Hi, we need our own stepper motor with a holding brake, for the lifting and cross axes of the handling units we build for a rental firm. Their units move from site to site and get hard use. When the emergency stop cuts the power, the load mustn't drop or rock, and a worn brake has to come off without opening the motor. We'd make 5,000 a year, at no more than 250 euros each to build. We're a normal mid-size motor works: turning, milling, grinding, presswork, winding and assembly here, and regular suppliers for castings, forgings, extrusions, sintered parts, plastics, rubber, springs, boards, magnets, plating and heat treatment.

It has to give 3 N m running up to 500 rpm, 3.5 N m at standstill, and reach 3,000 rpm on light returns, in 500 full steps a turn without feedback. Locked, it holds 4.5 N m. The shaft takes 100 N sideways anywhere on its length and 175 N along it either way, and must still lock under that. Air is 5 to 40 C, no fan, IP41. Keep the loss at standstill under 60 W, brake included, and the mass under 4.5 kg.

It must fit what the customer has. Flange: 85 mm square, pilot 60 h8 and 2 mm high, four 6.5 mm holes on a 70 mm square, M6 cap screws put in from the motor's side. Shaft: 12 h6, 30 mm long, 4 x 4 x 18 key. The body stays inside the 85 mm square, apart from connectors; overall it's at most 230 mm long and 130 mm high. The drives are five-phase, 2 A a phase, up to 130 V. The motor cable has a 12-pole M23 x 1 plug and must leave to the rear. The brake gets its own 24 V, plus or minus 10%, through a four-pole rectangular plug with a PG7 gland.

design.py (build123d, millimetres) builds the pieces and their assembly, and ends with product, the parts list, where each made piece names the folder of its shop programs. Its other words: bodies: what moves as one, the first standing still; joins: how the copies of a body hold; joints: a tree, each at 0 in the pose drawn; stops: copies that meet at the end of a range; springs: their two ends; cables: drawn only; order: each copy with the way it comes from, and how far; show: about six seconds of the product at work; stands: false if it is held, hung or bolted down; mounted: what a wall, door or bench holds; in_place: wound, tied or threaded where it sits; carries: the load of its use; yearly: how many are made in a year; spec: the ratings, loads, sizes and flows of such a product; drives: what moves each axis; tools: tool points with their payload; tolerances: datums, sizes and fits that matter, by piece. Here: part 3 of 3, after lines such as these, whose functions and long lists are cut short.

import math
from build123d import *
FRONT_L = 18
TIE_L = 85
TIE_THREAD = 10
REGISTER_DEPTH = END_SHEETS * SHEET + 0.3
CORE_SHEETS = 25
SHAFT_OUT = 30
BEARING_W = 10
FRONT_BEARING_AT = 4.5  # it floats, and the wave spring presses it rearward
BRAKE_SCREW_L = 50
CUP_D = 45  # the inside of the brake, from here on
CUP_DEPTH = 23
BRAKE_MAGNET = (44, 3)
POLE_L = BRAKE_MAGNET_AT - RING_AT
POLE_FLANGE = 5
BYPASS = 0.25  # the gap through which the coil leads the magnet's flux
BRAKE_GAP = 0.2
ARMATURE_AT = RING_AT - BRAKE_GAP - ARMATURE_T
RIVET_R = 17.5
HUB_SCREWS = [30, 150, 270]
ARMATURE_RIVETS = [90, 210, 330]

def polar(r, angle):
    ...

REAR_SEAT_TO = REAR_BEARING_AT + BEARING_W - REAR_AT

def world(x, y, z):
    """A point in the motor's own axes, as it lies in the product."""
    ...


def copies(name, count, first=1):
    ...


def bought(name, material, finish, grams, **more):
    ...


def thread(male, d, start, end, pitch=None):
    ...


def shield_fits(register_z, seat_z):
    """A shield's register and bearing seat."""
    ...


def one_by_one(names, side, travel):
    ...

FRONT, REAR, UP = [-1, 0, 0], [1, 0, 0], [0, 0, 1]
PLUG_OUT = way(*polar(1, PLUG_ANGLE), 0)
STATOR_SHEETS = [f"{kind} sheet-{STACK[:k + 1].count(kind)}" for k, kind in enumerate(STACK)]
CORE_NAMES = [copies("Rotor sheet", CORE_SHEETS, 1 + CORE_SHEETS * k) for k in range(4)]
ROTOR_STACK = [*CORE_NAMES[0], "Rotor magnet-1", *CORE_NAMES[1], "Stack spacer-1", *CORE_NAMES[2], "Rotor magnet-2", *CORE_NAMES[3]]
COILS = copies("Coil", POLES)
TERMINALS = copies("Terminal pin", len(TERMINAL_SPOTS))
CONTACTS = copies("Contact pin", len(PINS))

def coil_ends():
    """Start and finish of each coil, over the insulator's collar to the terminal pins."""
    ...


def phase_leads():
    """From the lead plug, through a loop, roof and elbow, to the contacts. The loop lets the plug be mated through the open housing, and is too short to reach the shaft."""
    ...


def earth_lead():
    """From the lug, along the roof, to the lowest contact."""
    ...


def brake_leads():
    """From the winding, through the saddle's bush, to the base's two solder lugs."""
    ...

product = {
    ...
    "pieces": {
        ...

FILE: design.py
        "Tie screw": bought("pan head tie screw M4 x 85, cross recess, thread 10 long, 8.8, zinc-plated", "steel", "zinc steel", 7.3, threads=[thread(True, 4, (0, 0, TIE_THREAD - TIE_L), (0, 0, -TIE_L))]),
        "Housing screw": {"bought": "ISO4762 M4x45", "finish": "zinc steel"},
        "Brake screw": bought("pan head screw DIN 7985 M4 x 50, cross recess, 8.8, zinc-plated", "steel", "zinc steel", 4.9, threads=[thread(True, 4, (0, 0, 0), (0, 0, -BRAKE_SCREW_L))]),
        "Brake washer": bought("flat sealing ring 4.2 x 7.5 x 0.5, copper, for M4", "copper", "copper", 0.14),
        "Spring screw": {"bought": "ISO4762 M2.5x4", "finish": "blackened steel"},
        "Hub screw": {"bought": "ISO4762 M4x10", "material": "stainless steel 304", "finish": "stainless steel"},
        "Pole screw": {"bought": "ISO10642 M5x16", "material": "stainless steel 304", "finish": "stainless steel"},
        "Socket screw": {"bought": "ISO7045 M2.5x5", "finish": "zinc steel"},
        "Earth screw": {"bought": "ISO7045 M5x8", "finish": "zinc steel"},
        "Earth washer": bought("contact washer 5.3 x 9 x 0.5, zinc-plated, for M5", "spring steel", "zinc steel", 0.2),
        "Lug washer": bought("spring lock washer M4, DIN 127 B, 4.1 x 7.6 x 0.9", "zinc steel", "zinc steel", 0.186),
        "Lug screw": {"bought": "ISO7045 M4x8", "finish": "zinc steel"},
    },
    "bodies": {
        "frame": ["Front shield-1"],
        "rotor": ["Shaft-1", *ROTOR_STACK, "Rotor collar-1", *copies("Bearing inner ring", 2), "Shaft circlip-1", "Output key-1", "Brake key-1", "Brake hub-1", "Hub washer-1", "Hub screw-1",
                  *copies("Spring screw", 3)],
        "armature": ["Armature-1", "Flat spring-1", *copies("Rivet", 3)],
    },
    # Resin also seals the stack in the shields' registers; it carries no load and is not drawn
    "joins": [
        *[[a, b, "glue"] for a, b in zip(STATOR_SHEETS, STATOR_SHEETS[1:])],  # the sheets' bonding varnish
        *[[a, b, "glue"] for a, b in zip(ROTOR_STACK, ROTOR_STACK[1:])],
        *[[core[CORE_SHEETS // 2], "Shaft-1", "glue"] for core in CORE_NAMES],
        ["Rotor collar-1", "Shaft-1", "glue"],
        *[[ring, "Shaft-1", "press"] for ring in copies("Bearing inner ring", 2)],
        ["Shaft circlip-1", "Shaft-1", "snap"],
        ["Bore circlip-1", "Rear shield-1", "snap"],
        ["Output key-1", "Shaft-1", "press"],
        ["Insulator-1", STATOR_SHEETS[0], "glue"],  # the impregnating resin
        ["Insulator-2", STATOR_SHEETS[-1], "glue"],
        *[[pin, "Insulator-2", "press"] for pin in TERMINALS],
        *[[pin, "Ring board-1", "solder"] for pin in TERMINALS],
        *[[coil, insulator, "tie"] for coil in COILS for insulator in copies("Insulator", 2)],
        ["Header-1", "Ring board-1", "solder"],
        ["Lead plug-1", "Header-1", "press"],  # held by a latch that is not drawn
        *[[pin, "Contact insert-1", "press"] for pin in CONTACTS],  # each latches by a barb that is not drawn
        *[[rivet, piece, "stake"] for rivet in copies("Rivet", 3) for piece in ("Armature-1", "Flat spring-1")],
        *[[screw, "Brake hub-1", "glue"] for screw in copies("Spring screw", 3)],  # thread-locking compound, here and in the next four lines
        ["Hub screw-1", "Shaft-1", "glue"],
        ["Pole screw-1", "Inner pole-1", "glue"],
        *[[screw, "Connection housing-1" if k < 4 else "Socket elbow-1", "glue"] for k, screw in enumerate(copies("Socket screw", 8))],
        *[[screw, "Brake body-1", "glue"] for screw in copies("Base screw", 2)],
        ["Brake coil-1", "Bobbin-1", "tie"],
        ["Bobbin-1", "Inner pole-1", "glue"],  # the potting resin, which also fills the leads' bush and seals the saddle's bed
        ["Plug saddle-1", "Brake body-1", "glue"],
        ["Brake ring-1", "Brake body-1", "glue"],  # in its register, before the pole faces are ground
    ],
    "joints": [
        {"name": "shaft", "type": "hinge", "on": "frame", "moves": "rotor", "at": world(0, 0, 0), "axis": REAR},
        {"name": "brake", "type": "slide", "on": "rotor", "moves": "armature", "at": world(0, 0, ARMATURE_AT), "axis": REAR, "range": [0, BRAKE_GAP]},
    ],
    "stops": [
        {"joint": "brake", "at": BRAKE_GAP, "between": ["Armature-1", "Brake ring-1"]},
        {"joint": "brake", "at": 0, "between": ["Armature-1", "Brake hub-1"]},
    ],
    "springs": [{"copy": "Flat spring-1", "from": ["rotor", world(*polar(RIVET_R, HUB_SCREWS[0]), ARMATURE_AT)], "to": ["armature", world(*polar(RIVET_R, ARMATURE_RIVETS[0]), ARMATURE_AT)]}],
    "drives": [
        {"joint": "shaft", "by": ["Coil-1", "Rotor magnet-1"], "rated": 3, "peak": 3.5, "speed": 18000, "brake": True},
    ],
    "tools": [{"on": "Shaft-1", "at": world(0, 0, -SHAFT_OUT / 2), "payload_kg": 10}],  # the shaft's rated side load of 100 N
    # Rails, both from the control cabinet, which has their fuses and the brake's varistor; its emergency stop cuts both, so that the brake closes:
    #   motor: five current-controlled bridges of the stepper drive, up to 130 V, 2 A a phase. Each reaches two of the M23
    #     contacts (8 A), two class F leads of 0.34 mm2, the keyed plug (3 A), a lane of the ring board and two opposite coils in series.
    #   brake: the drive's brake output, 24 V, 0.56 A, on poles 1 (plus) and 2 of the brake plug, and two leads of 0.25 mm2 to the coil.
    #   earth: the lowest M23 contact, 0.75 mm2 to the lug in the housing; the M5 screw on the roof takes the machine's earth strap.
    # The motor runs without feedback: it has no encoder, sensor or fan.
    "cables": [*coil_ends(), *phase_leads(), earth_lead(), *brake_leads()],
    "order": [
        {"group": "board", "steps": [
            {"put": ["Ring board-1"]},
            {"put": ["Header-1"], "from": REAR, "travel": 10},
        ]},
        {"group": "stator", "steps": [
            {"put": [STATOR_SHEETS[0]]},
            *one_by_one(STATOR_SHEETS[1:], REAR, 5),
            {"put": ["Insulator-1"], "from": FRONT, "travel": 40},
            {"put": ["Insulator-2"], "from": REAR, "travel": 40},
            {"put": TERMINALS, "from": REAR, "travel": 10},
            {"put": COILS, "in_place": "wound"},
            {"put": ["@board"], "from": REAR, "travel": 10},
        ]},
        *[{"group": f"core {k}", "steps": [{"put": [core[0]]}, *one_by_one(core[1:], REAR, 5)]} for k, core in enumerate(CORE_NAMES, 1)],
        # The rotor is bonded, ground and washed unmagnetised; a fixture with two opposed coils then magnetises it N-S, S-N.
        {"group": "rotor", "steps": [
            {"put": ["Shaft-1"]},
            *one_by_one(["@core 1", "Rotor magnet-1", "@core 2", "Stack spacer-1", "@core 3", "Rotor magnet-2", "@core 4", "Rotor collar-1"], REAR, 135),
            {"put": ["Bearing inner ring-1", "Bearing outer ring-1"], "from": FRONT, "travel": 50},
        ]},
        {"put": ["Rear shield-1"]},
        {"put": ["Bearing inner ring-2", "Bearing outer ring-2"], "from": FRONT, "travel": 25},
        # The room between outer ring and groove is gauged, and the thickest shim goes in with which the circlip still snaps home: end play here would add to the brake's gap.
        *one_by_one(["Bearing shim-2", "Bore circlip-1"], FRONT, 25),
        {"put": ["@stator"], "from": FRONT, "travel": 30},
        # The press clamps the stator, backs the rear bearing's inner ring, and holds the output end in its ram; a guide rod on the tail's thread runs in that bearing all the way.
        {"put": ["@rotor"], "from": FRONT, "travel": 150},
        {"put": ["Shaft circlip-1"], "from": REAR, "travel": 45},
        {"group": "front shield", "steps": [
            {"put": ["Front shield-1"]},
            *one_by_one(["Bearing shim-1", "Wave spring-1"], REAR, 25),
        ]},
        {"put": ["@front shield"], "from": FRONT, "travel": 55},
        {"put": copies("Tie screw", 4), "from": FRONT, "travel": 95},
        {"put": ["Output key-1", "Brake key-1"], "from": UP, "travel": 10},
        # Insert, contacts, leads, lead plug and earth lug are one harness, made on the bench. Plug and lug go through the loose elbow and then through the roof.
        {"group": "barrel", "steps": [
            {"put": ["Contact insert-1"]},
            {"put": CONTACTS, "from": FRONT, "travel": 22},
            {"put": ["Socket barrel-1"], "from": REAR, "travel": 25},
        ]},
        {"group": "socket", "steps": [
            {"put": ["Socket elbow-1"]},
            {"put": ["Socket seal-2"], "from": REAR, "travel": 10},
            {"put": ["@barrel"], "from": REAR, "travel": 15},
            {"put": copies("Socket screw", 4, 5), "from": REAR, "travel": 30},
        ]},
        {"group": "housing", "steps": [
            {"put": ["Connection housing-1"]},
            *one_by_one(["Socket seal-1", "@socket"], UP, 10),
            {"put": copies("Socket screw", 2), "from": UP, "travel": 40},
            {"put": ["Socket screw-3"], "path": [[0, 0, 5.5], [0, -10, 0]]},
            {"put": ["Socket screw-4"], "path": [[0, 0, 5.5], [0, 10, 0]]},
            {"put": ["Earth lug-1", "Lug sleeve-1"], "from": REAR, "travel": 20},
            *one_by_one(["Lug washer-1", "Lug screw-1"], REAR, 25),
            *one_by_one(["Earth washer-1", "Earth screw-1"], UP, 20),
        ]},
        *one_by_one(["Housing gasket-1", "@housing", "Lead plug-1"], REAR, 55),
        {"group": "cover", "steps": [
            {"put": ["Rear cover-1"]},
            {"put": ["Housing gasket-2"], "from": FRONT, "travel": 20},
        ]},
        {"put": ["@cover"], "from": REAR, "travel": 20},
        {"put": copies("Housing screw", 4), "from": REAR, "travel": 55},
        {"group": "brake disc", "steps": [
            {"put": ["Armature-1"]},
            {"put": ["Flat spring-1"], "from": FRONT, "travel": 10},
            {"put": copies("Rivet", 3), "from": REAR, "travel": 10},
            {"put": ["Brake hub-1"], "from": FRONT, "travel": 10},
            {"put": copies("Spring screw", 3), "from": REAR, "travel": 10},
        ]},
        {"put": ["@brake disc"], "from": REAR, "travel": 30},
        *one_by_one(["Hub washer-1", "Hub screw-1"], REAR, 15),
        {"group": "brake coil", "steps": [
            {"put": ["Bobbin-1"]},
            {"put": ["Brake coil-1"], "in_place": "wound"},
        ]},
        # Once it is potted and ground, the magnet system is magnetised; the finished brake is run in and its torque is checked.
        {"group": "brake magnet", "steps": [
            {"put": ["Brake body-1"]},
            *one_by_one(["Centring bush-1", "Brake magnet-1", "Inner pole-1"], FRONT, 30),
            {"put": ["Pole screw-1"], "from": REAR, "travel": 20},
            *one_by_one(["@brake coil", "Brake ring-1"], FRONT, 25),
            *one_by_one(["Plug saddle-1", "Plug seal-1", "Plug base-1"], PLUG_OUT, 15),
            {"put": copies("Base screw", 2), "from": PLUG_OUT, "travel": 30},
            {"put": ["Brake seal-1"], "from": FRONT, "travel": 10},
        ]},
        {"put": ["Brake shim-1"], "from": REAR, "travel": 12},
        {"put": ["@brake magnet"], "from": REAR, "travel": 20},
        {"put": copies("Brake washer", 3), "from": REAR, "travel": 5},
        {"put": copies("Brake screw", 3), "from": REAR, "travel": 55},
        {"put": ["Brake plug-1", "Gland nut-1"], "from": PLUG_OUT, "travel": 15},
        {"put": ["Plug screw-1"], "from": PLUG_OUT, "travel": 30},
    ],
    "show": [
        {"move": {"shaft": 90}, "seconds": 0.7},
        {"move": {"shaft": 180}, "seconds": 0.7},
        {"move": {"brake": BRAKE_GAP}, "seconds": 0.5},
        {"move": {"brake": 0}, "seconds": 0.5},
        {"move": {"shaft": -360}, "seconds": 3},
        {"move": {"brake": BRAKE_GAP}, "seconds": 0.6},
    ],
    "stands": False,
    "mounted": ["Front shield-1"],
    "carries": [{"on": ["Shaft-1"], "newtons": 100}],
    "tolerances": {
        # The magnets pull the rotor aside through all the play of these fits, which so comes off the air gap.
        "Front shield": shield_fits(FRONT_L - REGISTER_DEPTH / 2, FRONT_BEARING_AT + BEARING_W / 2),
        "Rear shield": shield_fits(REGISTER_DEPTH / 2, REAR_SEAT_TO - BEARING_W / 2),
        # The two sides of the bypass gap: its width sets the current at which the brake lets go.
        "Brake body": {"features": [{"at": [CUP_D / 2, 0, CUP_DEPTH - BRAKE_MAGNET[1] - POLE_FLANGE / 2], "size": "JS7"}]},
        "Inner pole": {"features": [{"at": [CUP_D / 2 - BYPASS, 0, POLE_L - POLE_FLANGE / 2], "size": "js7"}]},
    },
    "spec": {
        "size": [205, None, 115],
        "grams": 3700,
        "mates": [["Front shield-1", "holes 70"], ["Socket barrel-1", "M23x1"]],
        "loads": [*[{"on": "Shaft-1", "newtons": 175, "way": side, "at": world(0, 0, -SHAFT_OUT)} for side in (FRONT, REAR)], {"joint": "shaft", "newton_metres": 4.5}],
        "volts": 130,  # the drive's bus, chopped to 2 A a phase; the brake takes 24 V through its own plug
        "watts": 45.4,  # at standstill: 32 in the phases, 13.4 in the brake
        "ip": 41,
    },
}
